**Hand-over after the customer visit: shelf-lifting mobile robot**

The customer is a specialist maker of storage systems for mail-order warehouses and sells through regional dealers. They need a robot that drives under a storage rack, lifts it and carries it to a picker. Volume is 3000 a year.

- **Load:** 1000 kg including the rack, centred, with its mass up to 1.2 m above the floor.
- **Racks:** 1020 to 1250 mm square, flat underside 300 mm above the floor, code label in the middle. The feet must clear the floor by 25 mm. Lifting may take 5 s.
- **Vehicle:** their traffic map and mezzanine load sheet are already drawn for 1090 x 830 mm, 275 mm high when lowered, and 162 kg. It must turn on the spot within its own length.
- **Lanes:** 1400 mm wide. A carried rack must not swing out of its lane when the vehicle changes direction. At the picker, a quarter turn of the rack may take 4 s.
- **Speed:** 2 m/s empty, 1.5 m/s loaded. Loaded braking distance at most 1.2 m. ISO 3691-4 applies.
- **Floor:** dry indoor concrete with code labels, out of flat by up to 8 mm over the vehicle's length, no steps.
- **Power:** 48 V, eight hours on a charge. Their docks hold a 30 A plug 151 mm above the floor.
- **Service:** a dealer's fitter changes a drive wheel or the battery on site, with hand tools and a jack, within an hour.
- **Cost:** works cost below EUR 11,000. Dealers won't stock many different spares.

On our side: we build handling machines. The budget covers tools for plastics but no dies for metal, and the fitters on the line don't set gear meshes or shims.

## Design

## What a tall rack does to a low vehicle

The rack weighs 9.8 kN. With about 50 kg of lifting parts, the lift must raise 10.3 kN.

Stopping from 1.5 m/s in 1.2 m needs 1.5² / (2 x 1.2) = 0.94 m/s². I set the protective stop at 1.2 m/s², which takes 0.94 m. The rack then pulls on its guides, about 0.14 m above the floor, with 1000 x 1.2 x (1.2 - 0.14) = 1.27 kN m. I size the guides for 1.5 kN m.

A 1250 mm rack is 1768 mm across its corners, so it can't turn with the vehicle in a 1400 mm lane. The lifting table has to turn against the body.

## Keeping the driven wheels on the floor

Two drive wheels on a central axle, with castors at both ends, turn the body about its middle. The plan is a circle of radius 534 mm with two flats. With bumper strips the turning circle is 1090 mm.

Fixed drive wheels would hang over a dip. Springs are the usual cure, but they don't suit this load range. Braking takes 1190 x 1.2 = 1.43 kN, which at a friction of 0.5 needs 2.9 kN on the tyres. The empty robot weighs only about 1.8 kN, so such springs would lift it off its castors.

Instead, each drive wheel shares a rocker with a front castor. The pivot lies 240 mm ahead of the axle and 155 mm behind the castor's swivel axis. With the castor's load on its swivel axis, the wheel gets 155/395 = 39% of the pivot's load; the castor's trail shifts this between 35 and 43%. Grip thus grows with the rack. Rubber buffers allow 2.5° each way, or 10 mm at the wheel.

The forward tipping edge is the pivot line, 90 mm up. The rack alone tips at 9.81 x 240 / (1200 - 90) = 2.1 m/s². At the motors' peak torque the drives would brake with 2 x 90 / 0.09 = 2.0 kN, or 1.7 m/s²; friction adds a little, to an estimated 1.9. That wouldn't tip the rack, but it would put about 2 kN m on the guides, above their 1.5. The servo drives are therefore set to at most 1190 x 1.2 x 0.09 / 2 = 64 N m a wheel. With friction the robot then brakes at 1.4 m/s² at most, which puts 1000 x 1.4 x (1.2 - 0.14) = 1.48 kN m on the guides.

## Wheel drives and castors

With a rack, rolling takes about 8 N m a wheel. Speeding up at 0.5 m/s² takes another 1190 x 0.5 x 0.09 / 2 = 27. A 750 W servo through a 15:1 planetary reducer gives 33 N m continuously and 90 at peak. Two metres a second on a 180 mm wheel needs 3180 rpm; the motor allows 3500. The reducer's own bearings, rated 7 kN, carry the wheel's roughly 1.5 kN.

The castors carry about three quarters of the weight, so they have hard, crowned treads that swivel with little scrub. I estimate 310 N m to start a loaded turn on the spot, or 38 N m a wheel. This is still to be tested.

## Sixty-four millimetres of lift in a flat body

The pads lie at 274 mm and rise to 338, which leaves 38 mm under the rack's feet on a flat floor and 30 where it stands 8 mm higher under them. With pads 4 mm thinner and a stroke of 60 mm, a floor 8 mm out of flat would leave only about 22. A scissor with 300 mm arms folded to 40 mm would need 10.3 / tan 7.7° = 76 kN sideways, and its arms would cross the middle, where a camera must see the rack's label.

A hollow ball screw, 120 mm in diameter with a 10 mm lead, leaves that middle free. Two code cameras stand back to back in its 88 mm bore, one looking up and one down. The nut turns in a thin four-point bearing, driven 35:1 in all.

- Speed: 3000 / 35 x 10 = 857 mm/min, so a stroke takes 4.5 s.
- Torque: 10,300 x 0.010 / 2π = 16.4 N m at the nut, or 0.47 at the motor before losses. The motor gives 1.91.

The screw only pushes, through a spherical end and a bronze ring. Four hollow 35 mm posts take the tilting moment, each in two bushes 60 mm apart. At 1.5 kN m each post takes 375 N m, so a bush sees 375 / 0.06 = 6.25 kN, or 9 MPa on 35 x 20 mm. The post sees 120 MPa, or about 280 at the notch of its flange's 1.2 mm fillet; quenched and tempered 42CrMo4 bears about 500 in reversed bending. With the table down, the posts end 2 mm above the base plate.

## Turning the rack against the body

A toothed slewing ring carries the table. An evenly loaded 1250 mm rack has an inertia of 1000 x 1.25² / 6 = 260 kg m². The drive gives about 330 N m through 200:1, hence 1.27 rad/s² and 2.2 s for a quarter turn before ring friction.

The motor is the lift's 600 W servo again, with the same pinion and the same size of reducer. It is larger than the lift needs, but dealers stock one spare and we buy twice the number.

The fitters don't set meshes. The lift's reducer sits in a clamp ring that is centred on the nut bearing. On the carriage, the reducer's pilot and the slewing ring's dowel holes are cut in one clamping.

## Plate, castings and mouldings without metal dies

At 3000 a year and with no dies for metal, the chassis is laser-cut steel, S355 except for its 3 mm rails. Tabs and slots locate the main upright plates for welding. The lift's two seats are faced after welding, since weld shrinkage would tilt the screw.

The 162 kg target decides the table's material. A bare disc of 780 x 8 mm weighs 30 kg in steel and 10 in aluminium. Table and lift housing are therefore sand-cast A356-T6, with 1.4° of draft on the housing's walls. The wheel hubs are sand-cast iron, turned all over.

The covers are moulded ABS. Formed sheet would need less tooling, but every opening would be trimmed by hand, and the ledges, bosses and lens rebates would be extra pieces. Twelve nitrile pads grip the rack.

## Power, sensing and stopping

A 48 V, 38.5 Ah lithium-ion pack holds 1.85 kWh, which allows 231 W on average over eight hours. The charging socket lies behind a funnel in the rear cover, centred 151 mm up. Its power pins are dead away from the dock.

A safety controller watches two stop buttons, a pressure-sensitive strip at each end and a safety lidar behind a slot in the front cover. It has the drives brake, then takes away torque after 1.8 s; even from 2 m/s the stop takes only 1.7 s. The ball screw doesn't lock itself, so the lift's brake stays shut when the release button frees the wheels.

## Leads that move

Nothing on the table is wired, so there is no slip ring. The turn motor's leads hang in a loop between a clip on the carriage and one on the chassis. The wheel motors' leads have slack for the rockers. Charge lead, signal loom and battery feed run apart on a shelf along the right spine.

## Building it and changing a wheel

The chassis is welded and coated, then gets castors, rockers, wheels and electrics. The lift is built on a bench and lowered on to two dowels. Carriage, slewing ring, battery, looms and covers follow; the table goes on last.

The top shell's opening has a radius of 394 mm and the table 390, so the shell lifts off over the table. With the shell and a bolted sill removed and the chassis jacked, a wheel comes off sideways on six screws. The battery is drawn forward once shell, front cover, lidar bracket and clamping bar are off. It must rise about 40 mm to pass over the end rail, so the table has to be raised first.

## Check against the hand-over note

- **1000 kg, 1.2 m high:** met for lift, guides and forward tipping by the sums above, if centred, with the wheel drives capped at 64 N m each. An off-centre rack eats into the tipping margin. The strength of chassis, rockers and castings, and tipping in bends, must be worked out before release.
- **Racks from 1020 mm:** the 830 mm body leaves 95 mm a side for feet and steering clearance; the customer must give the feet's size.
- **Feet clear by 25 mm, within 5 s:** a level robot leaves 274 + 64 - 300 - 8 = 30 mm. With its rear castors 8 mm low, 640 mm behind the pivots, a 1250 mm rack's rear feet sink 8 x 865 / 640 = 11 mm, leaving 27. While the rack turns against the body, a corner foot passes 884 + 240 = 1124 mm behind the pivots and sinks 14 mm, leaving 24: missed by 1 mm. The stroke must grow by that and by guide slack and flexing, which have yet to be worked out. The time is met: 4.5 s, and the motor's spare torque keeps the ramps within the other 0.5.
- **1090 x 830 x 275 mm, turning within its length:** met as drawn at 1090 x 830 x 274, but with nothing to spare in plan, so the outline must shrink by its tolerances.
- **162 kg:** missed. My tally is about 188 kg, so 26 kg must be found, and whatever a skirt adds, first in the steel chassis. Would the customer rework the mezzanine sheet for the rest?
- **Rack stays in its lane; quarter turn in 4 s:** met, 2.2 s plus friction; 4 s needs only 102 of the 330 N m.
- **2 and 1.5 m/s:** met by motor speed.
- **Braking within 1.2 m:** to be tested. It takes 0.94 m if the tyres grip, and in reverse the drive wheels unload.
- **ISO 3691-4:** to be assessed. The lidar sees only forward, and the sides have no strips. Someone behind or beside it could be struck, so the lanes must be fenced and the picker must stand behind a barrier, clear of the turning rack. The customer has yet to agree to this.
- **Floor 8 mm out of flat:** met for the drive wheels, 10 mm. The rear castors have no swing axle, so one may lift; to be tested, and if the rack rocks, they need one.
- **Eight hours:** to be tested. Rolling with a rack at 1.5 m/s takes 2 x 8 / 0.09 x 1.5 = 267 W before losses, above the pack's 231, so a duty cycle must be agreed or the pack enlarged.
- **Dock at 151 mm:** met for height and current. The customer must confirm that their plug fits the socket and bridges its pilot contacts.
- **Service within an hour:** to be tested. The battery sits behind several covers, and a flat one can't raise the table that must make way for it. The fitter's kit therefore holds extension leads for the main and data plugs, so that a fresh pack beside the robot can raise it; whether a hand reaches the plugs under the lowered table has to be tried.
- **EUR 11,000:** not costed. The shared servo and pinion, metal parts without dies, the plain rear castors and the missing slip ring serve it.

One more need is missed: the table has no skirt, so a gap of about 54 mm opens over the shell when it is raised. Fingers could be crushed as it closes, so a flexible skirt must fill it, hung from the table alone because that turns; room for this over the control board and the battery has to be found. The gears and the control board have their own covers.

The model that follows has neither the skirt, the longer stroke nor a lighter chassis yet. Next:

1. Settle the fencing with the customer, close the gap and lengthen the stroke. Release waits for these and for the sums on strength and on tipping in bends.
2. Try the extension leads, also before release.
3. Lighten the chassis; until the customer answers on the weight, only the mezzanine must wait for that.

design.py (build123d, millimetres) builds the pieces and their assembly, and ends with product, the parts list, where each made piece names the folder of its shop programs. Its other words: bodies: what moves as one, the first standing still; joins: how the copies of a body hold; joints: a tree, each at 0 in the pose drawn; stops: copies that meet at the end of a range; couples: gears, screws, belts and cables; rolls: how it runs on the floor; order: each copy with the way it comes from, and how far; show: about six seconds of the product at work; along: threaded on before the wire is fixed; carries: the load of its use; yearly: how many are made in a year; spec: the ratings, loads, sizes and flows of such a product; drives: what moves each axis; tools: tool points with their payload; harnesses: wires and cables with their ends, holds and runs, cut to length. Part 1 of 4:

FILE: design.py
"""Shelf-lifting warehouse robot for 1000 kg racks: two drive wheels on rockers, a hollow ball screw lift and a turntable."""
import functools
import math

from build123d import *

# Outer form. +x is the lidar end, -x the charging end.
BASE_Z, BASE_T, BASE_LIP = 28, 6, 3
FLOOR = BASE_Z + BASE_T
BODY_R, BODY_Y, DRAFT = 534, 412, 1
LEAN = math.tan(math.radians(DRAFT))
RAIL_T, RAIL_TOP = 3, 70
CREASE_Z, SHOULDER_R, SHOULDER_Z, CROWN_R, CROWN_Z, OPENING_R = 208, 503, 225, 397.5, 262, 394
EDGE_R, WALL, SEAM, RAIL_GAP = 12, 3.5, 1.5, 0.6
SEAM_TIP, SEAM_R = 500, 488
FLANK_X, FLANK_ANGLE, FLANK_Z, FLANK_R = 217, 19, 41, 30
FLANK_SCREW_X, FLANK_SCREW_Z = 178, 54
COVER_Z, COVER_SCREW_AT, COVER_SCREW_Z = RAIL_TOP + RAIL_GAP, 16.5, 82
LEDGE_W, LEDGE_Y, POST_R, POST_TOP = 26, 360, 485, 202  # ledge and screw bosses under the top shell
LIGHT_AT, LIGHT_BACK, LIGHT_THROAT, LIGHT_TIP = 45, 80, 23, -137
LIGHT_LOW, LIGHT_HIGH, LOW_ARM, HIGH_ARM = 80, 215, (98, 104), (201, 195)
LENS_PROUD, LENS_FROM, REBATE, REBATE_W = 1, 490, 1.5, 3
LIGHT_BOARD_U, LIGHT_Z, LENS_BOSSES = 498, 148, [(35, 0), (-106, -59), (-106, 59)]
PANEL_AT, PANEL_Z, PANEL_W, PANEL_H, PANEL_U, PANEL_T = 36, 150, 132, 68, 523, 2.5
STOP_T, WELL_D, WELL_U = 32, 52, 498
BUTTONS = [(-8, 15), (-37, 0), (-8, -15)]
PORT_Z, PORT_W, PORT_H = 151, 100, 78
THROAT_W, THROAT_L = 60, 30  # the funnel's straight part, which ends 16 ahead of the socket
SLOT_Z, SLOT_W, SLOT_H, HOOD_R = 172, 160, 42, 527  # the lidar's slot
BUMPER_Z, BUMPER_H, BUMPER_OUT, BUMPER_AT, BUMPER_LEAD_AT = 51, 15, 11, 49.5, -9
CARRIER_T, CARRIER_OUT, BUMPER_CAP_AT = 1.2, 3.5, 47

# Turntable
TABLE_AT, TABLE_R, TABLE_TOP, DECK_T = 24, 390, 265, 8
PADS, PAD_IN, PAD_OUT, PAD_GAP, PAD_T = 12, 277, 383, 15, 9
PAD_STUDS, STUD_D, STUD_H = [(298, -9.5), (298, 9.5), (330, 0), (362, -10.5), (362, 10.5)], 20, 5
EYE_R, CAP_R, CAP_T, CAP_BORE_R, CAP_SCREW_R, GROOVES, GROOVE_W, GROOVE_H = 225, 212, 3, 100, 197, 6, 13, 2.5
HUB_Z, DISH_Z, DISH_BORE_R, DISH_R = 238, 250, 135, 214.5
LINER_R, LINER_SCREW_R, LINER_T, LINER_LOW, LINER_MOUTH_R, LINER_LEDGE_R = 155, 142, 2.5, 214, 42, 50
WINDOW_T, FLOOR_WINDOW = 2, (64, 43)
WIDE_M4_HOLE = 5  # in the centre cap and the gear guards, with room for the scatter of their shrinkage

# Welded chassis
SPINE_Y, SPINE_T, SPINE_TOP, SPINE_END, SPINE_HEEL = 119, 5, 150, 445, -318
SPINE_OUT, SPINE_MID = SPINE_Y + SPINE_T, SPINE_Y + SPINE_T / 2
SPINE_WINDOWS, WEB_WINDOWS, WINDOW_Z = [(-135, 50), (-36, 50), (36, 50), (243, 56), (365, 64)], (68, 240), 86
WEB_X, SHORT_WEB_X, WEB_T, WEB_KNEES, SHORT_WEB_TOP, LUG_TOP, LAP_Z, ARM_NOTCH_Z = 196, 284, 6, (135, 303), 70, 125, 92, 58
LUG_T, LUG_YS = 8, (183, 349)
WEB_Y = LUG_YS[1] + LUG_T
TAB_L, TAB_H, TAB_PLAY, SPINE_TABS, WEB_TABS, SHORT_WEB_TABS = 30, 5, 0.2, (-270, 0, 250), (-270, 0, 270), (155, 320)
LAP_PLAY, DECK_WEB_Y, LEAD_WINDOW_AT, LEAD_WINDOW = 0.4, 44, (-235, 78), (56, 44, 12)
CASTOR_H, CASTOR_WHEEL_D, CASTOR_TREAD, CASTOR_CROWN_R, CASTOR_TRAIL, CASTOR_WELL_D, SHELF_T = 98, 75, 30, 100, 28, 156, 10
CASTOR_PLATE, CASTOR_HOLES, CASTOR_PLATE_T = (85, 100), (60, 80), 6  # EN 12532 top plate
CASTOR_SEAT, FRONT_CASTOR, REAR_CASTOR = (92, 104), (395, 208), (-400, 125)
SEAT_X, SEAT_Y, SEAT_T = 116, 80, 5
SEAT_Z = FLOOR + SEAT_T
WHEEL_SLOT_X, WHEEL_SLOT_Y, SILL_X, SILL_Y, SILL_T, SILL_GAP = 84, 309, 154, 401, 6, 0.3
SILL_HOLES = [(-142, 392), (142, 392)]
SIDES = (1, -1)

# Drive wheels, and the rockers that carry them
# The chassis stands on the rear castors and the two pivots. With 1000 kg centred 1.2 m high it tips at 2.3 m/s2; the drives, set to at most 64 N m a wheel, brake at 1.4 at most.
WHEEL_R, RIM_R, RIM_T, WHEEL_W, WHEEL_Y, HUB_WEB_T, HUB_WINDOWS, HUB_WINDOW_D = 90, 82, 6, 50, 370, 10, (56, 6, 30), 25
ARM_Y, ARM_T, CHEEK_T, PIVOT_X, PIVOT_D, ROCK = 322, 12, 15, 240, 25, 2.5
ARM_MID = ARM_Y + ARM_T / 2
BOSS_D, BOSS_BORE, BOSS_L, PIN_FROM, PIN_TO, PIN_TAP, PIN_PLAY = 44, 30, 150, 180, 370, 16, 0.05
BOSS_Y = (LUG_YS[0] + LUG_T + LUG_YS[1]) / 2
BUSH_D, BUSH_PRESS, BUSH_FLANGE_D, BUSH_FLANGE_T, BUSH_L = 32, 0.05, 39, 3.5, 20
KEEPER_T, KEEPER_DEEP, KEEPER_HOLES = 5, 4, [(PIVOT_X - 18, 111), (PIVOT_X + 18, 111)]
BUFFER_XS, BUFFER_GAPS, BUFFER_D, BUFFER_H = (316, 140), (3.5, 4.5), 25, 25
REDUCER_D, REDUCER_BOLTS, REDUCER_OUT, REDUCER_IN = 94, (54, 6), 58, 38
WHEEL_BOLTS, WHEEL_PILOT_D = (26, 6), 30
ARCH_R, ARCH_Y, ARCH_W, ARCH_HUB_R, ARCH_FOOT_T, ARCH_HOLES = 104, 400, 59, 72, 4, [(-116, 360), (116, 360)]
# Servo flanges: square, length, spigot, bolt circle, screw, shaft, shaft length
SERVO_80, SERVO_60 = (80, 150, 70, 90, 6, 19, 35), (60, 143, 50, 70, 5, 14, 30)
LEAD_ZS, GLAND_OUT = (-24, -42), 10

# Lift
# Four posts take the rack's tilting moment, each in two bushes 60 apart: 1.5 kN m gives 9 MPa in the bushes and 120 MPa in the posts.
# The screw only pushes: the carriage lies on its spherical end, and is kept there by cushioned shoulder screws in slack holes.
STROKE, OVERRUN, LEAD, HOUSING_DRAFT = 64, 1, 10, 0.025
HOUSING_R, FOOT_T, FOOT_BOLTS, DOWELS, DOWEL_SEAT, DOWEL_SLOT = 111, 14, 190, [(76, 101), (-76, -101)], 7.97, 10
BEARING_BORE, BEARING_D, BEARING_W, BEARING_TOP = 150, 190, 20, 145
BEARING_Z, SEAT_D = BEARING_TOP - BEARING_W, BEARING_D + 0.08
CLAMP_R, CLAMP_T, CLAMP_RECESS, CLAMP_BOLTS = 134, 6, 1.5, (103, 12, 15)
CLAMP_Z = BEARING_TOP - CLAMP_RECESS
HOUSING_TOP = CLAMP_Z - 0.2  # below the clamp ring, so that this squeezes the bearing
GUIDE_PITCH, GUIDE_D, GUIDE_BORE, GUIDE_BUSH_D, GUIDE_SPAN, TOWER_R, TOWER_TOP, TOWER_WEB_T = (308, 164), 35, 25, 39, 80, 29, 181, 16
GUIDE_FLANGE_D, GUIDE_FLANGE_T, GUIDE_SPIGOT_D, GUIDE_SPIGOT_H, GUIDE_BOLTS = 66, 8.5, 32, 5, (25.5, 4, 45)
GUIDE_PLAY, GUIDE_ROOT_R, GUIDE_SEAT_Z = 0.08, 1.2, TOWER_TOP - GUIDE_SPAN
GUIDE_LOW = GUIDE_SEAT_Z - STROKE - OVERRUN
CARRIAGE_Z, CARRIAGE_T, CARRIAGE_R, CARRIAGE_BORE = TOWER_TOP + OVERRUN + GUIDE_FLANGE_T, 11.5, 150, 90
CARRIAGE_TOP = CARRIAGE_Z + CARRIAGE_T
CARRIAGE_WINDOWS, CARRIAGE_WINDOW_D = (92, 4), 40
SCREW_D, SCREW_BORE, SCREW_LOW, SCREW_BOLTS, COLLAR_D, COLLAR_T, NUT_LOW = 120, 88, 50, (52, 4, 45), 130, 4, 110
THRUST_T, THRUST_SLOPE, THRUST_BALL_R, SHOULDER_L, CUSHION_T, CUSHION_SQUEEZE = 4, 20, 150, 25, 4, 0.5
SHOULDER_SEAT = CARRIAGE_TOP + CUSHION_T - CUSHION_SQUEEZE - SHOULDER_L
MODULE, PINION_TEETH, LIFT_TEETH, RING_TEETH, BACKLASH = 3, 24, 84, 120, 0.15
GEAR_Z, GEAR_W, GEAR_BORE, GEAR_BOLTS = 165, 16, 160, (92, 8)
PINION_SEAT, PINION_FROM, PINION_TO, PINION_HUB_D, SHAFT_D, KEY_W, KEY_L = 11, 17, 39, 36, 20, 6, 25
ANGLE_SPIGOT_D, ANGLE_BOLTS, ANGLE_DROP, ANGLE_FACE = 52, (35, 4, 45), 72, 40
WHEEL_RATIO, LIFT_RATIO, TURN_RATIO = 15, 10, 40
LIFT_X = -MODULE * (PINION_TEETH + LIFT_TEETH) / 2
TURN_R, TURN_AT = MODULE * (PINION_TEETH + RING_TEETH) / 2, 123
RING_BORE_R, RACE_R, RING_R, INNER_BOLTS, OUTER_BOLTS, INNER_SEAT = 120, 148, 174, (132, 12, 15), (163, 12, 15), 225
RING_DOWELS = (RING_BORE_R - 4.02, 3, 45)  # three pins centre the slewing ring by its bore
HOME_R, HOME_AT, HOME_GAP, RIB_Z = 223, 140, 2, 240
HOME_SEAT_D, HOME_SEAT_Z = 12, RIB_Z + 2.5  # sunk, so that the target's head passes over the turn pinion's screw
GUARD_T, GUARD_GAP, LIFT_GUARD_LOW, TURN_GUARD_LOW = 2.5, 4.5, 156, 207
LIFT_GUARD_SCREWS = [(143, -20), (143, 20), (-200, -36), (-200, 36)]
TURN_GUARD_SCREWS = [(-88, 226), (-193, -62), (193, -62), (193, 62)]
FLAG_X, FLAG_Y, FLAG_W, FLAG_LOW, LIMIT_ZS = 107, 110, 24, 58, (68, 118)
FLAG_HOLES = [(FLAG_X - 6, 124), (FLAG_X + 6, 124)]

# Electrics and their brackets
POST_T, BRACKET_T, TRAY_T, BOARD_T = 5, 4, 2, 1.6
CAMERA_W, CAMERA_ZS, CAMERA_HOLES, BRIDGE_HOLES = 44, (86, 178), [(0, -12), (0, 12)], [(-8, 48), (8, 48)]
HATCH_X, HATCH_OPENING, HATCH_LAP, HATCH_BOLTS = 32, (136, 122), 16, (152, 100)
BATTERY_X, BATTERY_L, BATTERY_W, BATTERY_H, ROD_Y, ROD_L = 327, 230, 206, 170, 111, 190
BATTERY_TOP = FLOOR + TRAY_T + BATTERY_H
BATTERY_SOCKETS, BATTERY_SOCKET_Z = (236, 272, 360), 184  # charge, main, data
TRAY_FROM, TRAY_TO, TRAY_Z, TRAY_SCREW_Z, TRAY_SCREW_XS = -404, -212, 152, 135, (-365, -275)
SHELF_X, SHELF_SCREW_XS = 62, (-50, 50)
CONTROL_X, CONTROL_L, CONTROL_W, STANDOFF_H, LID_H, LID_SIZE = -302, 110, 210, 10, 60, (160, 240)
CONTROL_HOLES = [(x, y) for x in (-50, 50) for y in (-100, 0, 100)]
LID_HOLES = [(x, y) for x, y in CONTROL_HOLES if y]
POWER_AT, POWER_L, POWER_W = (-130, -186), 120, 90
DRIVES = [(-205, 342), (-205, -342), (-325, -262), (-325, 262)]  # left wheel, right wheel, lift, turn
DRIVE_H, DRIVE_HOLES, DRIVE_SOCKETS = 36, [(-65, 0), (65, 0)], {"motor": 46, "encoder": 20, "control": -20, "power": -46}
CONTACTORS, CONTACTOR_HOLES, CONTACTOR_STUDS = [(148, -250), (82, -250)], [(0, -34), (0, 34)], ([(0, -13), (0, 13)], 58)  # main, charge
FUSES, FUSE_HOLES, FUSE_STUDS = [(x, -166) for x, _ in CONTACTORS], [(0, -33), (0, 33)], ([(0, -16), (0, 16)], 22)
CONVERTER_AT, SAFETY_AT, CASE_HOLES = (-288, -176), (-235, 176), [(0, -42), (0, 42)]
RADIO_AT, RADIO_HOLES = (88, 255), [(0, -47), (0, 47)]
COMPUTER_AT, COMPUTER_H, COMPUTER_HOLES = (163, 236), 90, [(0, -71), (0, 71)]
COMPUTER_SOCKETS = {"floor": -52, "rack": -36, "lidar": -12, "radio": 14, "link": 46}
LIDAR_BACK, PORT_BACK, NOSE_FOOT_HOLES, NOSE_PINS, NOSE_PIN_SEAT = 462, 474, [(24, -42), (24, 42)], [(24, -20), (24, 20)], 3.98
LIDAR_HOLES, HOOD_HOLES, SOCKET_HOLES = [(-18, 110), (18, 110)], [(-41, SLOT_Z), (41, SLOT_Z)], 44
STRAP_X = -300
SIDE_BRACKET_HOLES, POST_HOLES, POST_SLOT = [(388, -10), (388, 10)], [(507, -9), (507, 9)], 8.5
# P-clips of the motors' leads: the screw's x and y, and the way from the bundle to the screw
CLIP_D, CLIP_REACH, CLIP_RISE, CLIP_T, CLIP_POST_H = 10, 13, 7.3, 1.6, 90
POST_CLIPS = [(-185, 288, 180), (-185, -288, 180), (-250, -222, 0), (-288, 303, 0)]  # left wheel, right wheel, lift, turn
CARRIAGE_CLIP = (-177, 232)
# Cable ties: x, y and the bundle's direction
TRAY_TIES = [(-226, -100, 90), (-226, -35, 90), *[(x, y, 90) for x, ys in ((-391, (-80, 14, 108)), (-372, (-100, 0, 94))) for y in ys]]
SHELF_TIES = [(x, y, 0) for y in (-146, -188, -232) for x in (-50, 50)]
WEB_TIES = [(-270, 130), (-100, SPINE_TOP), (0, SPINE_TOP), (100, SPINE_TOP), (200, 140), (270, 130)]  # y, and the height of the cross web's edge
# Adhesive tie mounts: what they stick to, place, the way that face looks, the bundle's direction
TIE_MOUNTS = {
    "bridge": ("Camera bridge leg-2", (6, -CAMERA_W / 2, 132), (0, 1, 0), (0, 0, 1)),
    "hatch": ("Camera hatch-1", (80, 0, BASE_Z), (0, 0, 1), (1, 0, 0)),
    "web": ("Cross web-1", (WEB_X, 20, 100), (-1, 0, 0), (0, 0, 1)),
    **{name: ("Spine-2", (x, -SPINE_OUT, z), (0, -1, 0), (1, 0, 0)) for name, x, z in (("arch", -300, 110), ("tower", -165, 122), ("pack", 310, 120), ("nose", 420, 95))},
    **{name: ("Spine-1", (x, SPINE_OUT, z), (0, 1, 0), (1, 0, 0)) for name, x, z in (("cheek", 310, 120), ("scanner", 420, 95))},
    "deck": ("Castor deck-1", (-435, 58, CASTOR_H + SHELF_T), (0, 0, 1), (1, 0, 0)),
    "flange": ("Board tray-1", (-320, -SPINE_OUT - TRAY_T, 138), (0, -1, 0), (1, 0, 0)),
    "link": ("Board tray-1", (-322, SPINE_OUT + TRAY_T, 138), (0, 1, 0), (0, 0, 1)),
    **{name: (f"Servo drive-{k}", (DRIVES[k - 1][0], s * 280, FLOOR + DRIVE_H), (0, 0, 1), (0, 1, 0)) for name, k, s in (("right", 3, -1), ("left", 4, 1))},
}

LIGHT_SOCKET, INLET, OUTLET_X, OUTLET_YS = (24, -22), (22, -24), -42, (-27, -9, 9, 27)
# The control board's sockets: x, y, turn, and pin by pin the nets of what each one serves
FEED, LAMP, DRIVE_LINK = ["+24VS", "GND"], ["+24VS", "LIGHT"], ["+24V", "GND", "BRAKE", "RUN", "STO1", "STO2"]
LIFT_LINK = ["COIL+" if net == "BRAKE" else net for net in DRIVE_LINK]
CAN, SERIAL = ["CANH", "CANL", "GND"], ["RS485A", "RS485B", "GND"]  # a twisted pair and its screen
PANEL_KEYS = ["WAKE", "GND", "RESET", "+24VS", "RELEASE", "+24VS"]
CONTROL_SOCKETS = {
    "J1": (12, -93, 0, {"converter": ["AUX48", "GND", "+24VIN", "GND"]}),
    "J2": (-44, -52, 270, {"wheel": DRIVE_LINK, "table": LIFT_LINK, "table bus": CAN, "light": LAMP}),
    "J3": (-44, 52, 270, {"wheel": DRIVE_LINK, "table": DRIVE_LINK, "table bus": CAN, "light": LAMP, "edge": ["REAR_EDGE", "REAR_RETURN"], "pilot": ["PILOT", "GND", "GND"]}),
    "J4": (42, -32, 90, {"computer": FEED, "radio": FEED, "lidar": ["+24VS", "OSSD2", "GND", "OSSD1"], "battery": ["AUX48", "GND", "WAKE"], "computer bus": SERIAL, "battery bus": SERIAL,
                         "low": [*FEED, "LOW"], "high": [*FEED, "HIGH"]}),
    "J5": (42, 32, 90, {"panel": ["TEST_A", "LOOP_A", "TEST_B", "LOOP_B", *PANEL_KEYS], "left": LAMP, "right": LAMP, "edge": ["FRONT_EDGE", "FRONT_RETURN"],
                        "coil": ["COIL+", "COIL-", "+24VS", "MIRROR"], "charge": ["+24VS", "CHARGE-"]}),
    "J6": (-18, -93, 0, {"panel": ["LOOP_A", "STOP_A", "LOOP_B", "STOP_B", *PANEL_KEYS]}),
    "J7": (-6, 93, 0, {"safety": ["+24V", "GND", "BRAKE", "RUN", "STO1", "STO2", "COIL+", "MIRROR", "RESET", "RELEASE", "TEST_A", "STOP_A", "TEST_B", "STOP_B",
                                  "FRONT_EDGE", "FRONT_RETURN", "REAR_EDGE", "REAR_RETURN", "OSSD1", "OSSD2"]}),
}


def polar(r, angle):
    return r * math.cos(math.radians(angle)), r * math.sin(math.radians(angle))


def ring(r, count, start=0):
    return [polar(r, start + 360 * k / count) for k in range(count)]


def grid(dx, dy, x=0, y=0):
    return [(x + i * dx / 2, y + j * dy / 2) for i in (-1, 1) for j in (-1, 1)]


def radial(angle, u=0, z=0):
    """An upright plane that faces outward at that angle, u from the centre: its x runs anticlockwise, its y up."""
    return Plane((*polar(u, angle), z), x_dir=(*polar(1, angle + 90), 0), z_dir=(*polar(1, angle), 0))


def leaned(size, z):
    """The body's radius or half width at height z."""
    return size - (z - FLOOR) * LEAN


def turned(profile):
    """A solid of revolution about z, from (radius, z) corners."""
    with BuildPart() as solid:
        with BuildSketch(Plane.XZ):
            with BuildLine():
                Polyline(*profile, close=True)
            make_face()
        revolve(axis=Axis.Z)
    return solid.part


def rods(points, d, z0, z1, mode=Mode.ADD, plane=Plane.XY):
    """Round bosses from z0 to z1 above a plane, in the part that is being built."""
    with Locations(plane), Locations(*[(x, y, (z0 + z1) / 2) for x, y in points]):
        Cylinder(d / 2, abs(z1 - z0), mode=mode)


def holes(points, d, z0, z1, plane=Plane.XY):
    rods(points, d, z0, z1, Mode.SUBTRACT, plane)


def block(x0, x1, y0, y1, z0, z1, mode=Mode.ADD):
    with Locations(((x0 + x1) / 2, (y0 + y1) / 2, (z0 + z1) / 2)):
        Box(abs(x1 - x0), abs(y1 - y0), abs(z1 - z0), mode=mode)


def tapered(sections, plane=Plane.XY):
    """A ruled loft through rounded rectangles (height above the plane, width, length, corner radius)."""
    with BuildPart() as solid:
        for z, w, h, r in sections:
            with BuildSketch(plane.offset(z)):
                RectangleRounded(w, h, r)
        loft(ruled=True)
    return solid.part


def outline(corners):
    """A sketch from corners (x, y) or (x, y, radius)."""
    with BuildSketch() as sketch:
        with BuildLine():
            Polyline(*[c[:2] for c in corners], close=True)
        make_face()
        for x, y, r in [c for c in corners if len(c) > 2]:
            fillet(sketch.vertices().sort_by_distance((x, y, 0))[0], r)
    return sketch.sketch


def prism(sketch, z0, z1, plane=Plane.XY):
    with BuildPart() as solid:
        with BuildSketch(plane.offset(z0)):
            add(sketch)
        extrude(amount=z1 - z0)
    return solid.part


CENTRE = [(0, 0)]


# ---------------------------------------------------------------- covers

@functools.cache
def skin(inset=0):
    """The outer body, or what lies that far inside it: a drum with a chamfer and a cone, cut by two rounded flats."""
    line = [Vector(leaned(BODY_R, 0), 0), Vector(leaned(BODY_R, CREASE_Z), CREASE_Z), Vector(SHOULDER_R, SHOULDER_Z), Vector(CROWN_R, CROWN_Z)]
    line[3] += (line[3] - line[2]) / 4
    line.append(Vector(0, line[3].Y))
    normals = [Vector(a.Y - b.Y, b.X - a.X).normalized() for a, b in zip(line, line[1:])]
    corners = [p + (m + n) * (inset / (1 + m.dot(n))) for p, m, n in zip(line[1:], normals, normals[1:])]
    low, high = leaned(BODY_Y, 0) - inset, leaned(BODY_Y, 300) - inset
    with BuildPart() as body:
        add(turned([(0, 0), (line[0].X - inset, 0), *[(p.X, p.Y) for p in corners], (0, corners[-1].Y)]), rotation=(0, 0, 180))
        add(prism(outline([(-low, -1), (low, -1), (high, 300), (-high, 300)]), -600, 600, Plane.YZ), mode=Mode.INTERSECT)
        flats = [f for f in body.faces().filter_by(GeomType.PLANE) if abs(f.center().Y) > 400]
        fillet([e for f in flats for e in f.edges() if e.center().Z > 1], EDGE_R - inset)
    return body.part


def flank_x(z):
    """Where the silver flank ends at height z."""
    return FLANK_X + (z - RAIL_TOP) * math.tan(math.radians(FLANK_ANGLE))


def flank(grow=0):
    knee = CREASE_Z - 12
    half = [(flank_x(FLANK_Z) + grow, FLANK_Z - grow, FLANK_R), (flank_x(knee) + grow, knee, 60), (flank_x(knee) + 70 + grow, 300)]
    return outline(half + [(-x, *rest) for x, *rest in half[::-1]])


def shell_room(grow=0):
    """The part of the skin that belongs to the top shell: both flanks, and the cone between the two seams."""
    with BuildSketch() as plan:
        with Locations((SEAM_TIP - SEAM_R, 0), (SEAM_R - SEAM_TIP, 0)):
            Circle(SEAM_R + grow)
    with BuildPart() as room:
        add(prism(flank(grow), -500, 500, Plane.XZ))
        add(prism(plan.sketch, SHOULDER_Z - 4.5 - grow, 300))
    return room.part


def flank_screw_seats():
    """The seats of the four screws along the bottom of the flanks."""
    y = leaned(BODY_Y, FLANK_SCREW_Z)
    return [radial(a, y, FLANK_SCREW_Z).location * Pos(x, 0) * Rot(-DRAFT, 0, 0) for a in (-90, 90) for x in (-FLANK_SCREW_X, FLANK_SCREW_X)]


def cover_screw_seats():
    return [radial(a, leaned(BODY_R, COVER_SCREW_Z), COVER_SCREW_Z).location * Rot(-DRAFT, 0, 0) for a in (-COVER_SCREW_AT, COVER_SCREW_AT)]


def shell_collar():
    """The lip that stiffens the opening round the turntable."""
    return turned([(OPENING_R - 1, CROWN_Z - 1), (OPENING_R + 2.8, CROWN_Z - 1), (OPENING_R + 2.5, CROWN_Z - 12), (OPENING_R - 1, CROWN_Z - 12)])


def shell_opening():
    return turned([(0, 300), (CROWN_R + 20, 300), (CROWN_R + 20, CROWN_Z), (OPENING_R, CROWN_Z), (OPENING_R + 0.4, CROWN_Z - 20), (0, CROWN_Z - 20)])


def make_top_shell():
    with BuildPart() as shell:
        add(skin())
        add(skin(WALL), mode=Mode.SUBTRACT)
        add(shell_room(), mode=Mode.INTERSECT)
        add(shell_collar())
        add(shell_opening(), mode=Mode.SUBTRACT)
        with Locations(*flank_screw_seats()):
            Cylinder(5.5 / 2, 4 * WALL, mode=Mode.SUBTRACT)
    return shell.part


def light_outline(side, inset):
    """The C of a corner light. side: 1 at +y, -1 at -y."""
    tip, back, throat = LIGHT_TIP + inset, LIGHT_BACK - inset, LIGHT_THROAT + inset
    low, high, r = LIGHT_LOW + inset, LIGHT_HIGH - inset, 5 - inset
    corners = [(tip, low, r), (back, low, 20 - inset), (back, high, 20 - inset), (tip + 8, high, r), (tip, HIGH_ARM[0] + inset, r),
               (throat, HIGH_ARM[1] + inset, 9 + inset), (throat - 3, LOW_ARM[1] - inset, 9 + inset), (tip, LOW_ARM[0] - inset, r)]
    return outline([(side * t, z, r) for t, z, r in corners][::side])


def light_prism(side, inset=0):
    return prism(light_outline(side, inset), 470, 560, radial(side * LIGHT_AT))


def lens_prism(side):
    with BuildPart() as solid:
        for u, inset in ((LENS_FROM, 0.1), (LENS_FROM + 50, 0.6)):
            with BuildSketch(radial(side * LIGHT_AT, u)):
                add(light_outline(side, inset))
        loft(ruled=True)
    return solid.part


def light_rebate(side):
    return light_prism(side) - skin(REBATE)


def chord_at(z, w):
    """How far from the centre a chord of that width lies in the drum."""
    return math.sqrt(leaned(BODY_R, z) ** 2 - w * w / 4)


def window(z, w, h, r):
    """An opening in the middle of an end cover, its ends bevelled at 45 degrees."""
    return tapered([(u, w + 2 * u, h, r) for u in (-12, 12)], radial(0, chord_at(z, w), z))


def lidar_slot():
    return window(SLOT_Z, SLOT_W, SLOT_H, 8)


def charging_port():
    return window(PORT_Z, PORT_W, PORT_H, 4)


def panel_window():
    with BuildPart() as solid:
        with BuildSketch(radial(PANEL_AT, chord_at(PANEL_Z, PANEL_W), PANEL_Z)):
            RectangleRounded(PANEL_W, PANEL_H, 6)
        extrude(amount=12, dir=(*polar(1, LIGHT_AT), 0), both=True)
    return solid.part


def ledge_plan():
    seam = [(SEAM_TIP - SEAM_R, 0)]
    with BuildPart() as plan:
        rods(seam, 2 * (SEAM_R + SEAM + WALL + 1), CREASE_Z, 300)
        holes(seam, 2 * (SEAM_R - LEDGE_W), 0, 300)
        block(0, 600, -LEDGE_Y, LEDGE_Y, 0, 300, Mode.INTERSECT)
    return plan.part


def cover_ledge():
    """The step on which the top shell lies, with two bosses that reach down to the posts."""
    with BuildPart() as root:
        add(skin(WALL - 1))
        holes([(SEAM_TIP - SEAM_R, 0)], 2 * (SEAM_R + SEAM), 0, 300)
    with BuildPart() as ledge:
        add(skin(WALL + 0.1))
        add(root.part)
        add(skin(2 * WALL - 0.5), mode=Mode.SUBTRACT)
        add(ledge_plan(), mode=Mode.INTERSECT)
        for spot in post_spots():
            add(Pos(*spot) * turned([(0, POST_TOP), (8, POST_TOP), (8.8, 245), (0, 245)]) & skin(WALL + 1))
    return ledge.part


def post_spots():
    return [polar(POST_R, a) for a in (-COVER_SCREW_AT, COVER_SCREW_AT)]


def post_wells():
    well = turned([(0, POST_TOP), (2.75, POST_TOP), (2.8, POST_TOP + WALL), (5.6, POST_TOP + WALL), (6.4, 250), (0, 250)])
    return [Pos(*spot) * well for spot in post_spots()]


@functools.cache
def end_cover():
    """What both black ends share."""
    with BuildPart() as cover:
        add(skin())
        add(skin(WALL), mode=Mode.SUBTRACT)
        block(0, 600, -500, 500, COVER_Z, 300, Mode.INTERSECT)
        add(shell_room(SEAM), mode=Mode.SUBTRACT)
        add(cover_ledge())
        add(post_wells(), mode=Mode.SUBTRACT)
        for side in (1, -1):
            add(light_rebate(side), mode=Mode.SUBTRACT)
            add(light_prism(side, REBATE_W) - skin(WALL + 0.5), mode=Mode.SUBTRACT)
        add(panel_window(), mode=Mode.SUBTRACT)
    return cover.part


def make_front_cover():
    with BuildPart() as cover:
        add(end_cover())
        add(lidar_slot(), mode=Mode.SUBTRACT)
        with Locations(*cover_screw_seats()):
            Cylinder(5.5 / 2, 4 * WALL, mode=Mode.SUBTRACT)
    return cover.part


def make_rear_cover():
    with BuildPart() as cover:
        add(end_cover())
        add(charging_port(), mode=Mode.SUBTRACT)
        with Locations(*cover_screw_seats()):
            Cylinder(5.5 / 2, 4 * WALL, mode=Mode.SUBTRACT)
    return cover.part


def lens_bosses(side):
    boss = turned([(0, LIGHT_BOARD_U), (2.9, LIGHT_BOARD_U), (3.3, 540), (0, 540)])
    return [radial(side * LIGHT_AT, 0, LIGHT_Z).location * Pos(side * t, z) * boss & skin(0.5) for t, z in LENS_BOSSES]


def lens_pilots(side):
    pilot = turned([(0, LIGHT_BOARD_U), (1.2, LIGHT_BOARD_U), (1.1, LIGHT_BOARD_U + 9), (0, LIGHT_BOARD_U + 9)])
    return [radial(side * LIGHT_AT, 0, LIGHT_Z).location * Pos(side * t, z) * pilot for t, z in LENS_BOSSES]


@functools.cache
def make_left_lens():
    with BuildPart() as lens:
        add(lens_prism(1))
        add(skin(-LENS_PROUD), mode=Mode.INTERSECT)
        add(skin(REBATE - 0.1), mode=Mode.SUBTRACT)
        add(lens_bosses(1))
        add(lens_pilots(1), mode=Mode.SUBTRACT)
    return lens.part


def make_right_lens():
    with BuildPart() as lens:
        add(make_left_lens())
        mirror(about=Plane.XZ, mode=Mode.REPLACE)
    return lens.part


def panel_body(inset):
    """The button panel's tray and the stop button's well: inside at 0, outside at the wall's thickness."""
    at, w, h = radial(0, 0, PANEL_Z), PANEL_W + 2 * inset, PANEL_H + 2 * inset
    with BuildPart() as body:
        add(tapered([(PANEL_U - inset, w - 1, h - 1, 5.5 + inset), (540, w + 0.6, h + 0.6, 6.3 + inset)], at))
        with Locations(at.location * Pos(STOP_T, 0)):
            add(turned([(0, WELL_U - inset), (WELL_D / 2 - 1 + inset, WELL_U - inset), (WELL_D / 2 + inset, PANEL_U + 1), (0, PANEL_U + 1)]))
    return body.part


def panel_holes():
    at = radial(0, 0, PANEL_Z)
    with BuildPart() as pins:
        rods([(STOP_T, 0)], 22.3, WELL_U - PANEL_T, WELL_U + 1, plane=at)  # IEC 60947-5-1 22 mm mounting hole
        rods(BUTTONS, 19.2, PANEL_U - PANEL_T, PANEL_U + 1, plane=at)
    return pins.part


def panel_flange():
    return tapered([(u, PANEL_W + 22, PANEL_H + 18, 12) for u in (500, 540)], radial(0, 0, PANEL_Z)) - skin(WALL + PANEL_T)


def make_button_panel():
    with BuildPart() as panel:
        add(panel_flange())
        add(panel_body(PANEL_T))
        add(skin(WALL + 0.05), mode=Mode.INTERSECT)
        add(panel_body(0), mode=Mode.SUBTRACT)
        add(panel_holes(), mode=Mode.SUBTRACT)
    return panel.part


def make_end_rail():
    r = BODY_R - RAIL_T
    half = math.degrees(math.asin(BODY_Y / BODY_R))
    with BuildPart() as rail:
        with BuildSketch(Plane.XZ.rotated((0, 0, -half))):
            add(outline([(r, FLOOR), (BODY_R, FLOOR), (BODY_R, RAIL_TOP), (r, RAIL_TOP)]))
        revolve(axis=Axis.Z, revolution_arc=2 * half)
        holes([(0, BUMPER_Z)], 9, r - 2, BODY_R + 2, radial(BUMPER_LEAD_AT))  # for the bumper's lead
    return rail.part


def make_side_rail():
    end = math.sqrt((BODY_R - RAIL_T) ** 2 - (BODY_Y - RAIL_T) ** 2) - 1
    start = SILL_X + SILL_GAP
    with BuildPart() as rail:
        with BuildSketch():
            add(outline([(start, FLOOR), (end, FLOOR), (end, RAIL_TOP), (start, RAIL_TOP)]))
            add(flank(1), mode=Mode.SUBTRACT)
        extrude(amount=RAIL_T)
    return rail.part


def make_sill():
    """Bridges a wheel's slot on two screws; with it off, the wheel comes out sideways."""
    ear_x, ear_y = SILL_HOLES[1][0] - 12, SILL_HOLES[1][1] - 10
    half = [(SILL_X, BODY_Y), (SILL_X, ear_y, 4), (ear_x, ear_y, 4), (ear_x, SILL_Y, 3)]
    with BuildPart() as sill:
        add(prism(outline([(-x, *rest) for x, *rest in half] + half[::-1]), FLOOR, FLOOR + SILL_T))
        holes(SILL_HOLES, 6.6, FLOOR, FLOOR + SILL_T)
    return sill.part


def make_sill_lip():
    with BuildPart() as lip:
        block(SILL_GAP - WHEEL_SLOT_X, WHEEL_SLOT_X - SILL_GAP, SILL_Y + 3, BODY_Y + BASE_LIP, BASE_Z, FLOOR)
    return lip.part


def bumper_arc(inner, outer, high, r, start, stop):
    """A bar that follows the end rail between two angles, its outer corners rounded."""
    x0, x1, z0, z1 = BODY_R + inner, BODY_R + outer, BUMPER_Z - high / 2, BUMPER_Z + high / 2
    with BuildPart() as bar:
        with BuildSketch(Plane.XZ.rotated((0, 0, start))):
            add(outline([(x0, z0), (x1, z0, r), (x1, z1, r), (x0, z1)]))
        revolve(axis=Axis.Z, revolution_arc=stop - start)
    return bar.part


def make_bumper_strip():
    """A pressure-sensitive edge; its lead leaves through a stub at its back."""
    with BuildPart() as strip:
        add(bumper_arc(CARRIER_T, BUMPER_OUT - 0.5, BUMPER_H - 1, 6.5, -BUMPER_CAP_AT, BUMPER_CAP_AT))
        rods([(0, BUMPER_Z)], 8, BODY_R - 6, BODY_R + 3, plane=radial(BUMPER_LEAD_AT))
    return strip.part


def make_bumper_carrier():
    with BuildPart() as carrier:
        add(bumper_arc(0, CARRIER_OUT, BUMPER_H - 1 + 2 * CARRIER_T, 0.5, -BUMPER_CAP_AT, BUMPER_CAP_AT))
        add(bumper_arc(CARRIER_T, BUMPER_OUT, BUMPER_H - 1, 1, -BUMPER_AT, BUMPER_AT), mode=Mode.SUBTRACT)
        holes([(0, BUMPER_Z)], 9, BODY_R - 1, BODY_R + 3, radial(BUMPER_LEAD_AT))
    return carrier.part


def make_bumper_cap():
    with BuildPart() as cap:
        add(bumper_arc(0, BUMPER_OUT, BUMPER_H + 3, 5, BUMPER_CAP_AT, BUMPER_AT))
        ramp = [polar(BODY_R + 4, BUMPER_AT + 0.1), polar(BODY_R + BUMPER_OUT + 1, BUMPER_AT - 1.2), polar(BODY_R + 30, BUMPER_AT + 0.1)]
        add(prism(outline(ramp), 0, 100), mode=Mode.SUBTRACT)
    return cap.part


def make_pad():
    half = 180 / PADS
    with BuildPart() as pad:
        with BuildSketch() as face:
            Circle(PAD_OUT)
            Circle(PAD_IN, mode=Mode.SUBTRACT)
            with Locations((PAD_GAP / 2 / math.sin(math.radians(half)), 0)):
                add(outline([(0, 0), polar(450, -half), polar(450, half)]), mode=Mode.INTERSECT)
            fillet(face.vertices(), 4)
        extrude(amount=PAD_T)
        with Locations(*[polar(*s) for s in PAD_STUDS]):
            add(turned([(STUD_D / 2 - 4, 0), (STUD_D / 2 - 0.1, 0), (STUD_D / 2 - 0.5, -STUD_H), (STUD_D / 2 - 3.5, -STUD_H)]))
    return pad.part


def cap_grooves(grow):
    """The six radial grooves of the centre cap, or the ribs under them."""
    w, z = GROOVE_W / 2 + grow, TABLE_TOP - GROOVE_H - grow
    groove = prism(outline([(1.5 - w, z), (w - 1.5, z), (w, TABLE_TOP), (-w, TABLE_TOP)]), CAP_BORE_R - 5, CAP_SCREW_R + 7 + grow, Plane.YZ)
    return [Rot(0, 0, 360 * k / GROOVES) * groove for k in range(GROOVES)]


def cap_wells():
    r = WIDE_M4_HOLE / 2
    well = turned([(0, DISH_Z), (r, DISH_Z), (r + 0.05, DISH_Z + CAP_T), (4.1, DISH_Z + CAP_T), (4.3, TABLE_TOP), (0, TABLE_TOP)])
    return [Pos(*p) * well for p in ring(CAP_SCREW_R, GROOVES)]


def cap_bore():
    return turned([(0, DISH_Z + CAP_T), (CAP_BORE_R - 0.4, DISH_Z + CAP_T), (CAP_BORE_R, TABLE_TOP - 1), (CAP_BORE_R + 1, TABLE_TOP), (0, TABLE_TOP)])


def make_centre_cap():
    low, under = DISH_Z + CAP_T, TABLE_TOP - CAP_T
    with BuildPart() as cap:
        add(turned([(CAP_BORE_R - 1, low), (CAP_BORE_R + 2.2, low), (CAP_BORE_R + 2.6, under), (CAP_R - 2.8, under), (CAP_R - 2.4, low), (CAP_R, low),
                    (CAP_R - 0.3, TABLE_TOP - 1), (CAP_R - 1.3, TABLE_TOP), (CAP_BORE_R - 1, TABLE_TOP)]))
        add(cap_grooves(2.5))
        with Locations(*ring(CAP_SCREW_R, GROOVES)):
            add(turned([(0, DISH_Z), (6.3, DISH_Z), (6.6, under), (0, under)]))
        add([*cap_grooves(0), *cap_wells(), cap_bore()], mode=Mode.SUBTRACT)
    return cap.part


# ---------------------------------------------------------------- turntable

def table_ribs():
    with BuildPart() as rib:
        for x, z, w in ((228, RIB_Z + 0.5, 6), (385, TABLE_TOP - 12, 3.5)):
            with BuildSketch(Plane.YZ.offset(x)):
                add(outline([(-w, z), (w, z), (w + 1, TABLE_TOP - 6), (-w - 1, TABLE_TOP - 6)]))
        loft(ruled=True)
    return [Rot(0, 0, 360 * k / PADS) * rib.part for k in range(PADS)]


def table_underside():
    """The cast face under the dish and the deck, from the hub outward."""
    under = TABLE_TOP - DECK_T
    return [(178, RIB_Z), (231, RIB_Z), (233, under - 3), (236, under), (380, under), (383, under - 5), (TABLE_R, under - 5)]


def stud_holes():
    return [polar(r, a + 360 * (k + 0.5) / PADS) for k in range(PADS) for r, a in PAD_STUDS]


def make_turntable():
    pilot = RACE_R - 0.1
    with BuildPart() as table:
        add(turned([(DISH_BORE_R, HUB_Z - 3), (pilot, HUB_Z - 3), (pilot, HUB_Z), (177, HUB_Z), *table_underside(), (TABLE_R, TABLE_TOP),
                    (DISH_R, TABLE_TOP), (DISH_R, DISH_Z), (DISH_BORE_R, DISH_Z)]))
        add(table_ribs())
        holes(stud_holes(), STUD_D, TABLE_TOP - DECK_T - 1, TABLE_TOP)
        holes(ring(*OUTER_BOLTS), 9, HUB_Z, DISH_Z)
        holes(ring(EYE_R, 6), 8, TABLE_TOP - 14, TABLE_TOP)  # M8 for lifting eyes
        holes(ring(CAP_SCREW_R, GROOVES) + ring(LINER_SCREW_R, 4), 4, HUB_Z - 3, DISH_Z)
        holes([polar(HOME_R, HOME_AT)], 6, RIB_Z, HOME_SEAT_Z + 13)
        holes([polar(HOME_R, HOME_AT)], HOME_SEAT_D, RIB_Z, HOME_SEAT_Z)
    return table.part


def liner_profile():
    top = DISH_Z + LINER_T
    return [(LINER_LEDGE_R, LINER_LOW + LINER_T), (CAP_BORE_R - 3, top), (LINER_R, top), (LINER_R, DISH_Z), (CAP_BORE_R - 2, DISH_Z), (LINER_LEDGE_R + 1, LINER_LOW),
            (LINER_MOUTH_R, LINER_LOW), (LINER_MOUTH_R, LINER_LOW + LINER_T)]


def make_liner():
    with BuildPart() as liner:
        add(turned(liner_profile()))
        holes(ring(LINER_SCREW_R, 4), 4.5, DISH_Z, DISH_Z + LINER_T)
    return liner.part


def make_rack_window():
    with BuildPart() as pane:
        rods(CENTRE, 2 * LINER_LEDGE_R - 1, 0, WINDOW_T)
    return pane.part


# ---------------------------------------------------------------- chassis

def make_floor_window():
    with BuildPart() as pane:
        with BuildSketch():
            RectangleRounded(*FLOOR_WINDOW, 4)
        extrude(amount=WINDOW_T)
    return pane.part


def moved(points, x=0, y=0, angle=0):
    """Points of a piece's own hole pattern, where the piece stands."""
    c, s = polar(1, angle)
    return [(x + c * u - s * v, y + s * u + c * v) for u, v in points]


def side_bracket_places():
    return [(x, 0, a) for a in (-90, 90) for x in (-FLANK_SCREW_X, FLANK_SCREW_X)]


def post_angles():
    return [end + a for end in (0, 180) for a in (-COVER_SCREW_AT, COVER_SCREW_AT)]


def post_screw_spots():
    """M5 through the feet of the side brackets and cover posts."""
    return [p for place in side_bracket_places() for p in moved(SIDE_BRACKET_HOLES, *place)] + [p for a in post_angles() for p in moved(POST_HOLES, angle=a)]


def port_screw_spots():
    return moved(NOSE_FOOT_HOLES, -PORT_BACK, 0, 180)


def both_sides(points):
    return points + moved(points, angle=180)


def hatch_spots():
    return grid(*HATCH_BOLTS, HATCH_X)


def unit_screw_spots():
    """M4 through the feet of the drives, contactors, fuse holders, converter, safety controller, radio and computer."""
    units = ((DRIVE_HOLES, DRIVES), (CONTACTOR_HOLES, CONTACTORS), (FUSE_HOLES, FUSES), (CASE_HOLES, [CONVERTER_AT, SAFETY_AT]), (RADIO_HOLES, [RADIO_AT]), (COMPUTER_HOLES, [COMPUTER_AT]))
    return [p for pattern, places in units for place in places for p in moved(pattern, *place)]


def battery_tray_spots():
    return grid(160, 2 * ROD_Y, BATTERY_X)


def power_board_spots():
    return grid(POWER_L - 10, POWER_W - 10, *POWER_AT)


def buffer_spots():
    return [(x, s * ARM_MID) for s in SIDES for x in BUFFER_XS]


def castor_spots():
    return [(x, s * y) for x, y in (FRONT_CASTOR, REAR_CASTOR) for s in SIDES]


def rod_spots():
    return [(BATTERY_X, s * ROD_Y) for s in SIDES]


def tabs(places):
    """Tabs under the lower edge of the sketch that is being drawn; they locate it in the base plate for welding."""
    with Locations(*[(u, FLOOR) for u in places]):
        Rectangle(TAB_L, 2 * TAB_H)


def tab_slots():
    """The base plate's slots for the tabs: x, y, the tab's direction and its thickness."""
    return [*[(x, s * SPINE_MID, 0, SPINE_T) for s in SIDES for x in SPINE_TABS], *[(PIVOT_X, s * (y + LUG_T / 2), 0, LUG_T) for s in SIDES for y in LUG_YS],
            *[(WEB_X + WEB_T / 2, y, 90, WEB_T) for y in WEB_TABS], *[(SHORT_WEB_X + WEB_T / 2, s * y, 90, WEB_T) for s in SIDES for y in SHORT_WEB_TABS],
            (REAR_CASTOR[0], 0, 90, WEB_T)]


def make_base_plate():
    with BuildPart() as plate:
        with BuildSketch(Plane.XY.offset(BASE_Z)):
            Circle(BODY_R + BASE_LIP)
            Rectangle(1200, 2 * (BODY_Y + BASE_LIP), mode=Mode.INTERSECT)
            with Locations((HATCH_X, 0)):
                RectangleRounded(*HATCH_OPENING, 12, mode=Mode.SUBTRACT)
            with Locations((BATTERY_X + 8, 0)):
                RectangleRounded(BATTERY_L - 70, BATTERY_W - 50, 25, mode=Mode.SUBTRACT)  # saves weight; the battery's tray shuts it
            with Locations(*both_sides([(0, BODY_Y)])):
                RectangleRounded(2 * WHEEL_SLOT_X, 2 * (BODY_Y - WHEEL_SLOT_Y), 16, mode=Mode.SUBTRACT)
            for x, y, angle, t in tab_slots():
                with Locations((x, y)):
                    Rectangle(TAB_L + TAB_PLAY, t + TAB_PLAY, rotation=angle, mode=Mode.SUBTRACT)
        extrude(amount=BASE_T)
        holes(castor_spots(), CASTOR_WELL_D, BASE_Z, FLOOR)
        holes(DOWELS, DOWEL_SEAT, BASE_Z, FLOOR)
        holes(moved(NOSE_PINS, LIDAR_BACK), NOSE_PIN_SEAT, BASE_Z, FLOOR)
        holes(grid(FOOT_BOLTS, FOOT_BOLTS), 8, BASE_Z, FLOOR)
        holes(buffer_spots() + rod_spots() + both_sides(SILL_HOLES), 6, BASE_Z, FLOOR)
        holes(post_screw_spots() + port_screw_spots() + moved(NOSE_FOOT_HOLES, LIDAR_BACK) + battery_tray_spots() + hatch_spots() + both_sides(ARCH_HOLES)
              + [clip[:2] for clip in POST_CLIPS] + [(STRAP_X, 0)], 5, BASE_Z, FLOOR)
        holes(unit_screw_spots(), 4, BASE_Z, FLOOR)
        holes(power_board_spots(), 3, BASE_Z, FLOOR)
    return plate.part


def make_lift_seat():
    """One of two bars along the spines on which the lift stands; they are faced, tapped and reamed once the chassis is welded."""
    with BuildPart() as seat:
        add(prism(outline([(-SEAT_X, SPINE_Y), (-SEAT_X, SEAT_Y, 6), (SEAT_X, SEAT_Y, 6), (SEAT_X, SPINE_Y)]), FLOOR, SEAT_Z))
        holes(grid(FOOT_BOLTS, FOOT_BOLTS)[1::2], 8, FLOOR, SEAT_Z)
        holes(DOWELS[:1], DOWEL_SEAT, FLOOR, SEAT_Z)
    return seat.part


def make_camera_hatch():
    """Carries both cameras and the floor window, and comes out downward with them."""
    low = BASE_Z - BRACKET_T
    with BuildPart() as hatch:
        with BuildSketch(Plane.XY.offset(low)):
            with Locations((HATCH_X, 0)):
                RectangleRounded(HATCH_OPENING[0] + 2 * HATCH_LAP, HATCH_OPENING[1] + HATCH_LAP, 10)
            RectangleRounded(FLOOR_WINDOW[0] - 10, FLOOR_WINDOW[1] - 7, 6, mode=Mode.SUBTRACT)
        extrude(amount=BRACKET_T)
        holes(hatch_spots(), 5.5, low, BASE_Z)
        holes(both_sides(BRIDGE_HOLES), 5, low, BASE_Z)
    return hatch.part

def make_spine():
    deck, arch = CASTOR_H + SHELF_T, REAR_CASTOR[0] + CASTOR_SEAT[0] / 2
    with BuildPart() as spine:
        with BuildSketch():
            add(outline([(SPINE_HEEL, FLOOR), (SPINE_END, FLOOR), (SPINE_END, 110, 6), (330, SPINE_TOP), (-385, SPINE_TOP), (-SPINE_END, 120, 6), (-SPINE_END, deck),
                         (arch, deck), (arch, CASTOR_H - 6), (SPINE_HEEL, 60, 20)]))
            tabs(SPINE_TABS)
            with Locations((WEB_X + WEB_T / 2, SPINE_TOP)):
                Rectangle(WEB_T + LAP_PLAY, 2 * (SPINE_TOP - LAP_Z), mode=Mode.SUBTRACT)
            with Locations(LEAD_WINDOW_AT):
                RectangleRounded(*LEAD_WINDOW, mode=Mode.SUBTRACT)  # the lift motor's leads pass here
        extrude(amount=SPINE_T)
        for x, d in SPINE_WINDOWS:
            holes([(x, WINDOW_Z)], d, 0, SPINE_T)
        holes([(x, TRAY_SCREW_Z) for x in TRAY_SCREW_XS + SHELF_SCREW_XS], 5, 0, SPINE_T)
        holes([(FLAG_X, z) for z in LIMIT_ZS], 12.5, 0, SPINE_T)
    return spine.part


def make_cross_web():
    half = [(WEB_Y, FLOOR), (WEB_Y, LUG_TOP), (WEB_KNEES[1], LUG_TOP), (WEB_KNEES[0], SPINE_TOP)]
    with BuildPart() as web:
        with BuildSketch():
            add(outline(half + [(-y, z) for y, z in half[::-1]]))
            tabs(WEB_TABS)
            with Locations(*[(s * SPINE_MID, FLOOR) for s in SIDES]):
                Rectangle(SPINE_T + LAP_PLAY, 2 * (LAP_Z - FLOOR), mode=Mode.SUBTRACT)
            with Locations(*[(s * ARM_MID, LUG_TOP) for s in SIDES]):
                RectangleRounded(ARM_T + 6, 2 * (LUG_TOP - ARM_NOTCH_Z), 5, mode=Mode.SUBTRACT)  # the rocker arms pass here
            with Locations(*[(y, z - 9.5) for y, z in WEB_TIES]):
                Rectangle(10, 6, mode=Mode.SUBTRACT)
        extrude(amount=WEB_T)
        holes([(s * y, WINDOW_Z) for s in SIDES for y in WEB_WINDOWS], 50, 0, WEB_T)
    return web.part


def make_short_web():
    with BuildPart() as web:
        with BuildSketch():
            add(outline([(SPINE_OUT, FLOOR), (WEB_Y, FLOOR), (WEB_Y, SHORT_WEB_TOP), (SPINE_OUT, SHORT_WEB_TOP)]))
            tabs(SHORT_WEB_TABS)
        extrude(amount=WEB_T)
    return web.part


def make_pivot_lug():
    back = WEB_X + WEB_T
    with BuildPart() as lug:
        with BuildSketch():
            add(outline([(back, FLOOR), (SHORT_WEB_X, FLOOR), (SHORT_WEB_X, SHORT_WEB_TOP), (PIVOT_X + 32, LUG_TOP, 6), (back, LUG_TOP)]))
            tabs([PIVOT_X])
        extrude(amount=LUG_T)
        holes([(PIVOT_X, WHEEL_R)], PIVOT_D, 0, LUG_T)
        holes(KEEPER_HOLES, 6, 0, LUG_T)
    return lug.part


def make_castor_deck():
    x, y = REAR_CASTOR
    with BuildPart() as deck:
        with BuildSketch():
            with Locations((x, 0)):
                RectangleRounded(CASTOR_SEAT[0], 2 * y + CASTOR_SEAT[1], 8)
                with GridLocations(CASTOR_SEAT[0], 0, 2, 1):
                    RectangleRounded(56, 2 * DECK_WEB_Y, 20, mode=Mode.SUBTRACT)
        extrude(amount=SHELF_T)
        holes([p for s in SIDES for p in grid(*CASTOR_HOLES, x, s * y)], 8, 0, SHELF_T)
    return deck.part


def make_deck_web():
    """Takes side knocks on the rear castors from their deck straight down into the base plate."""
    with BuildPart() as web:
        with BuildSketch():
            add(outline([(-DECK_WEB_Y, FLOOR), (DECK_WEB_Y, FLOOR), (DECK_WEB_Y, CASTOR_H), (-DECK_WEB_Y, CASTOR_H)]))
            tabs([0])
        extrude(amount=WEB_T)
    return web.part


# ---------------------------------------------------------------- rockers and wheels

def make_rocker_arm():
    """From the wheel drive to the pivot boss; its nose reaches over the short web to the front buffer."""
    (toe, under), nose = (FLOOR + BUFFER_H + gap for gap in BUFFER_GAPS), BUFFER_XS[0]
    with BuildPart() as arm:
        with BuildSketch():
            add(outline([(0, under), (PIVOT_X + 20, under), (SHORT_WEB_X - 8, 78, 6), (nose - 20, 78, 4), (nose - 14, toe, 3), (nose + 14, toe, 3), (nose + 14, 88, 10), (PIVOT_X, 120), (0, 140)]))
            with Locations((0, WHEEL_R)):
                RectangleRounded(134, 124, 56)
            with Locations((PIVOT_X, WHEEL_R)):
                Circle(BOSS_D / 2 + 11)
        extrude(amount=ARM_T)
        holes([(0, WHEEL_R)], REDUCER_D + 0.1, 0, ARM_T)
        holes([(PIVOT_X, WHEEL_R)], BOSS_D + 0.2, 0, ARM_T)
        holes([(100, 98), (155, 96)], 32, 0, ARM_T)
        holes(moved(ring(*REDUCER_BOLTS), 0, WHEEL_R), 6.6, 0, ARM_T)
    return arm.part


def make_castor_cheek():
    """From the pivot boss forward over the middle of the castor's shelf; the castor's trail twists it at each turn on the spot."""
    (back, tip), top = (FRONT_CASTOR[0] + s * CASTOR_SEAT[0] / 2 for s in (-1, 1)), CASTOR_H + SHELF_T
    with BuildPart() as cheek:
        with BuildSketch():
            add(outline([(PIVOT_X, 62), (SHORT_WEB_X - 4, 77), (back, CASTOR_H - 2), (back, top), (tip - 12, top), (tip - 12, top + 8), (back, top + 30, 40), (PIVOT_X, 121)]))
            with Locations((PIVOT_X, WHEEL_R)):
                Circle(BOSS_D / 2 + 11)
        extrude(amount=CHEEK_T)
        holes([(PIVOT_X, WHEEL_R)], BOSS_D + 0.2, 0, CHEEK_T)
    return cheek.part


def make_castor_shelf():
    with BuildPart() as shelf:
        with BuildSketch():
            RectangleRounded(*CASTOR_SEAT, 8)
        extrude(amount=SHELF_T)
        holes(grid(*CASTOR_HOLES), 8, 0, SHELF_T)
    return shelf.part


def make_pivot_boss():
    """The tube that joins arm and cheek, with a bush at each end."""
    with BuildPart() as boss:
        Cylinder(BOSS_D / 2, BOSS_L)
        Cylinder(BOSS_BORE / 2, BOSS_L, mode=Mode.SUBTRACT)
        for s in SIDES:
            holes(CENTRE, BUSH_D, s * BOSS_L / 2, s * (BOSS_L / 2 - BUSH_L - 2))
        chamfer([e for e in boss.edges().filter_by(GeomType.CIRCLE) if abs(e.arc_center.Z) > BOSS_L / 2 - 1 and e.radius < BOSS_D / 2 - 1], 0.5)
    return boss.part


def make_pivot_pin():
    r = (PIVOT_D - PIN_PLAY) / 2
    with BuildPart() as pin:
        rods(CENTRE, 2 * r, PIN_FROM, PIN_TO)
        chamfer(pin.edges().filter_by(GeomType.CIRCLE), 1)
        block(-r, r, PIVOT_D / 2 - KEEPER_DEEP, r, WEB_Y, WEB_Y + KEEPER_T + 0.2, Mode.SUBTRACT)
        holes(CENTRE, 8, PIN_TO - PIN_TAP, PIN_TO)  # M8 for a puller
    return pin.part


def make_keeper():
    with BuildPart() as keeper:
        with BuildSketch():
            with Locations((PIVOT_X, WHEEL_R + PIVOT_D / 2 - KEEPER_DEEP + 0.1)):
                RectangleRounded(60, 24, 3, align=(Align.CENTER, Align.MIN))
        extrude(amount=KEEPER_T)
        holes(KEEPER_HOLES, 6.6, 0, KEEPER_T)
    return keeper.part


HUB_FACE = ARM_Y + REDUCER_OUT - WHEEL_Y


def make_wheel_hub():
    w, bore, out = WHEEL_W / 2, WHEEL_PILOT_D / 2, HUB_FACE + HUB_WEB_T
    with BuildPart() as hub:
        add(turned([(bore, HUB_FACE + 0.5), (bore + 0.5, HUB_FACE), (RIM_R - RIM_T, HUB_FACE), (RIM_R - RIM_T, -w), (RIM_R, -w), (RIM_R, w), (RIM_R - RIM_T, w), (RIM_R - RIM_T, out), (bore, out)]))
        holes(ring(*WHEEL_BOLTS), 9, HUB_FACE, out)
        holes(ring(*HUB_WINDOWS), HUB_WINDOW_D, HUB_FACE, out)
    return hub.part


def tyre_profile():
    w = WHEEL_W / 2
    return [(RIM_R, -w), (WHEEL_R - 3, -w), (WHEEL_R, 3 - w), (WHEEL_R, w - 3), (WHEEL_R - 3, w), (RIM_R, w)]


def make_tyre():
    with BuildPart() as tyre:
        add(turned(tyre_profile()))
    return tyre.part
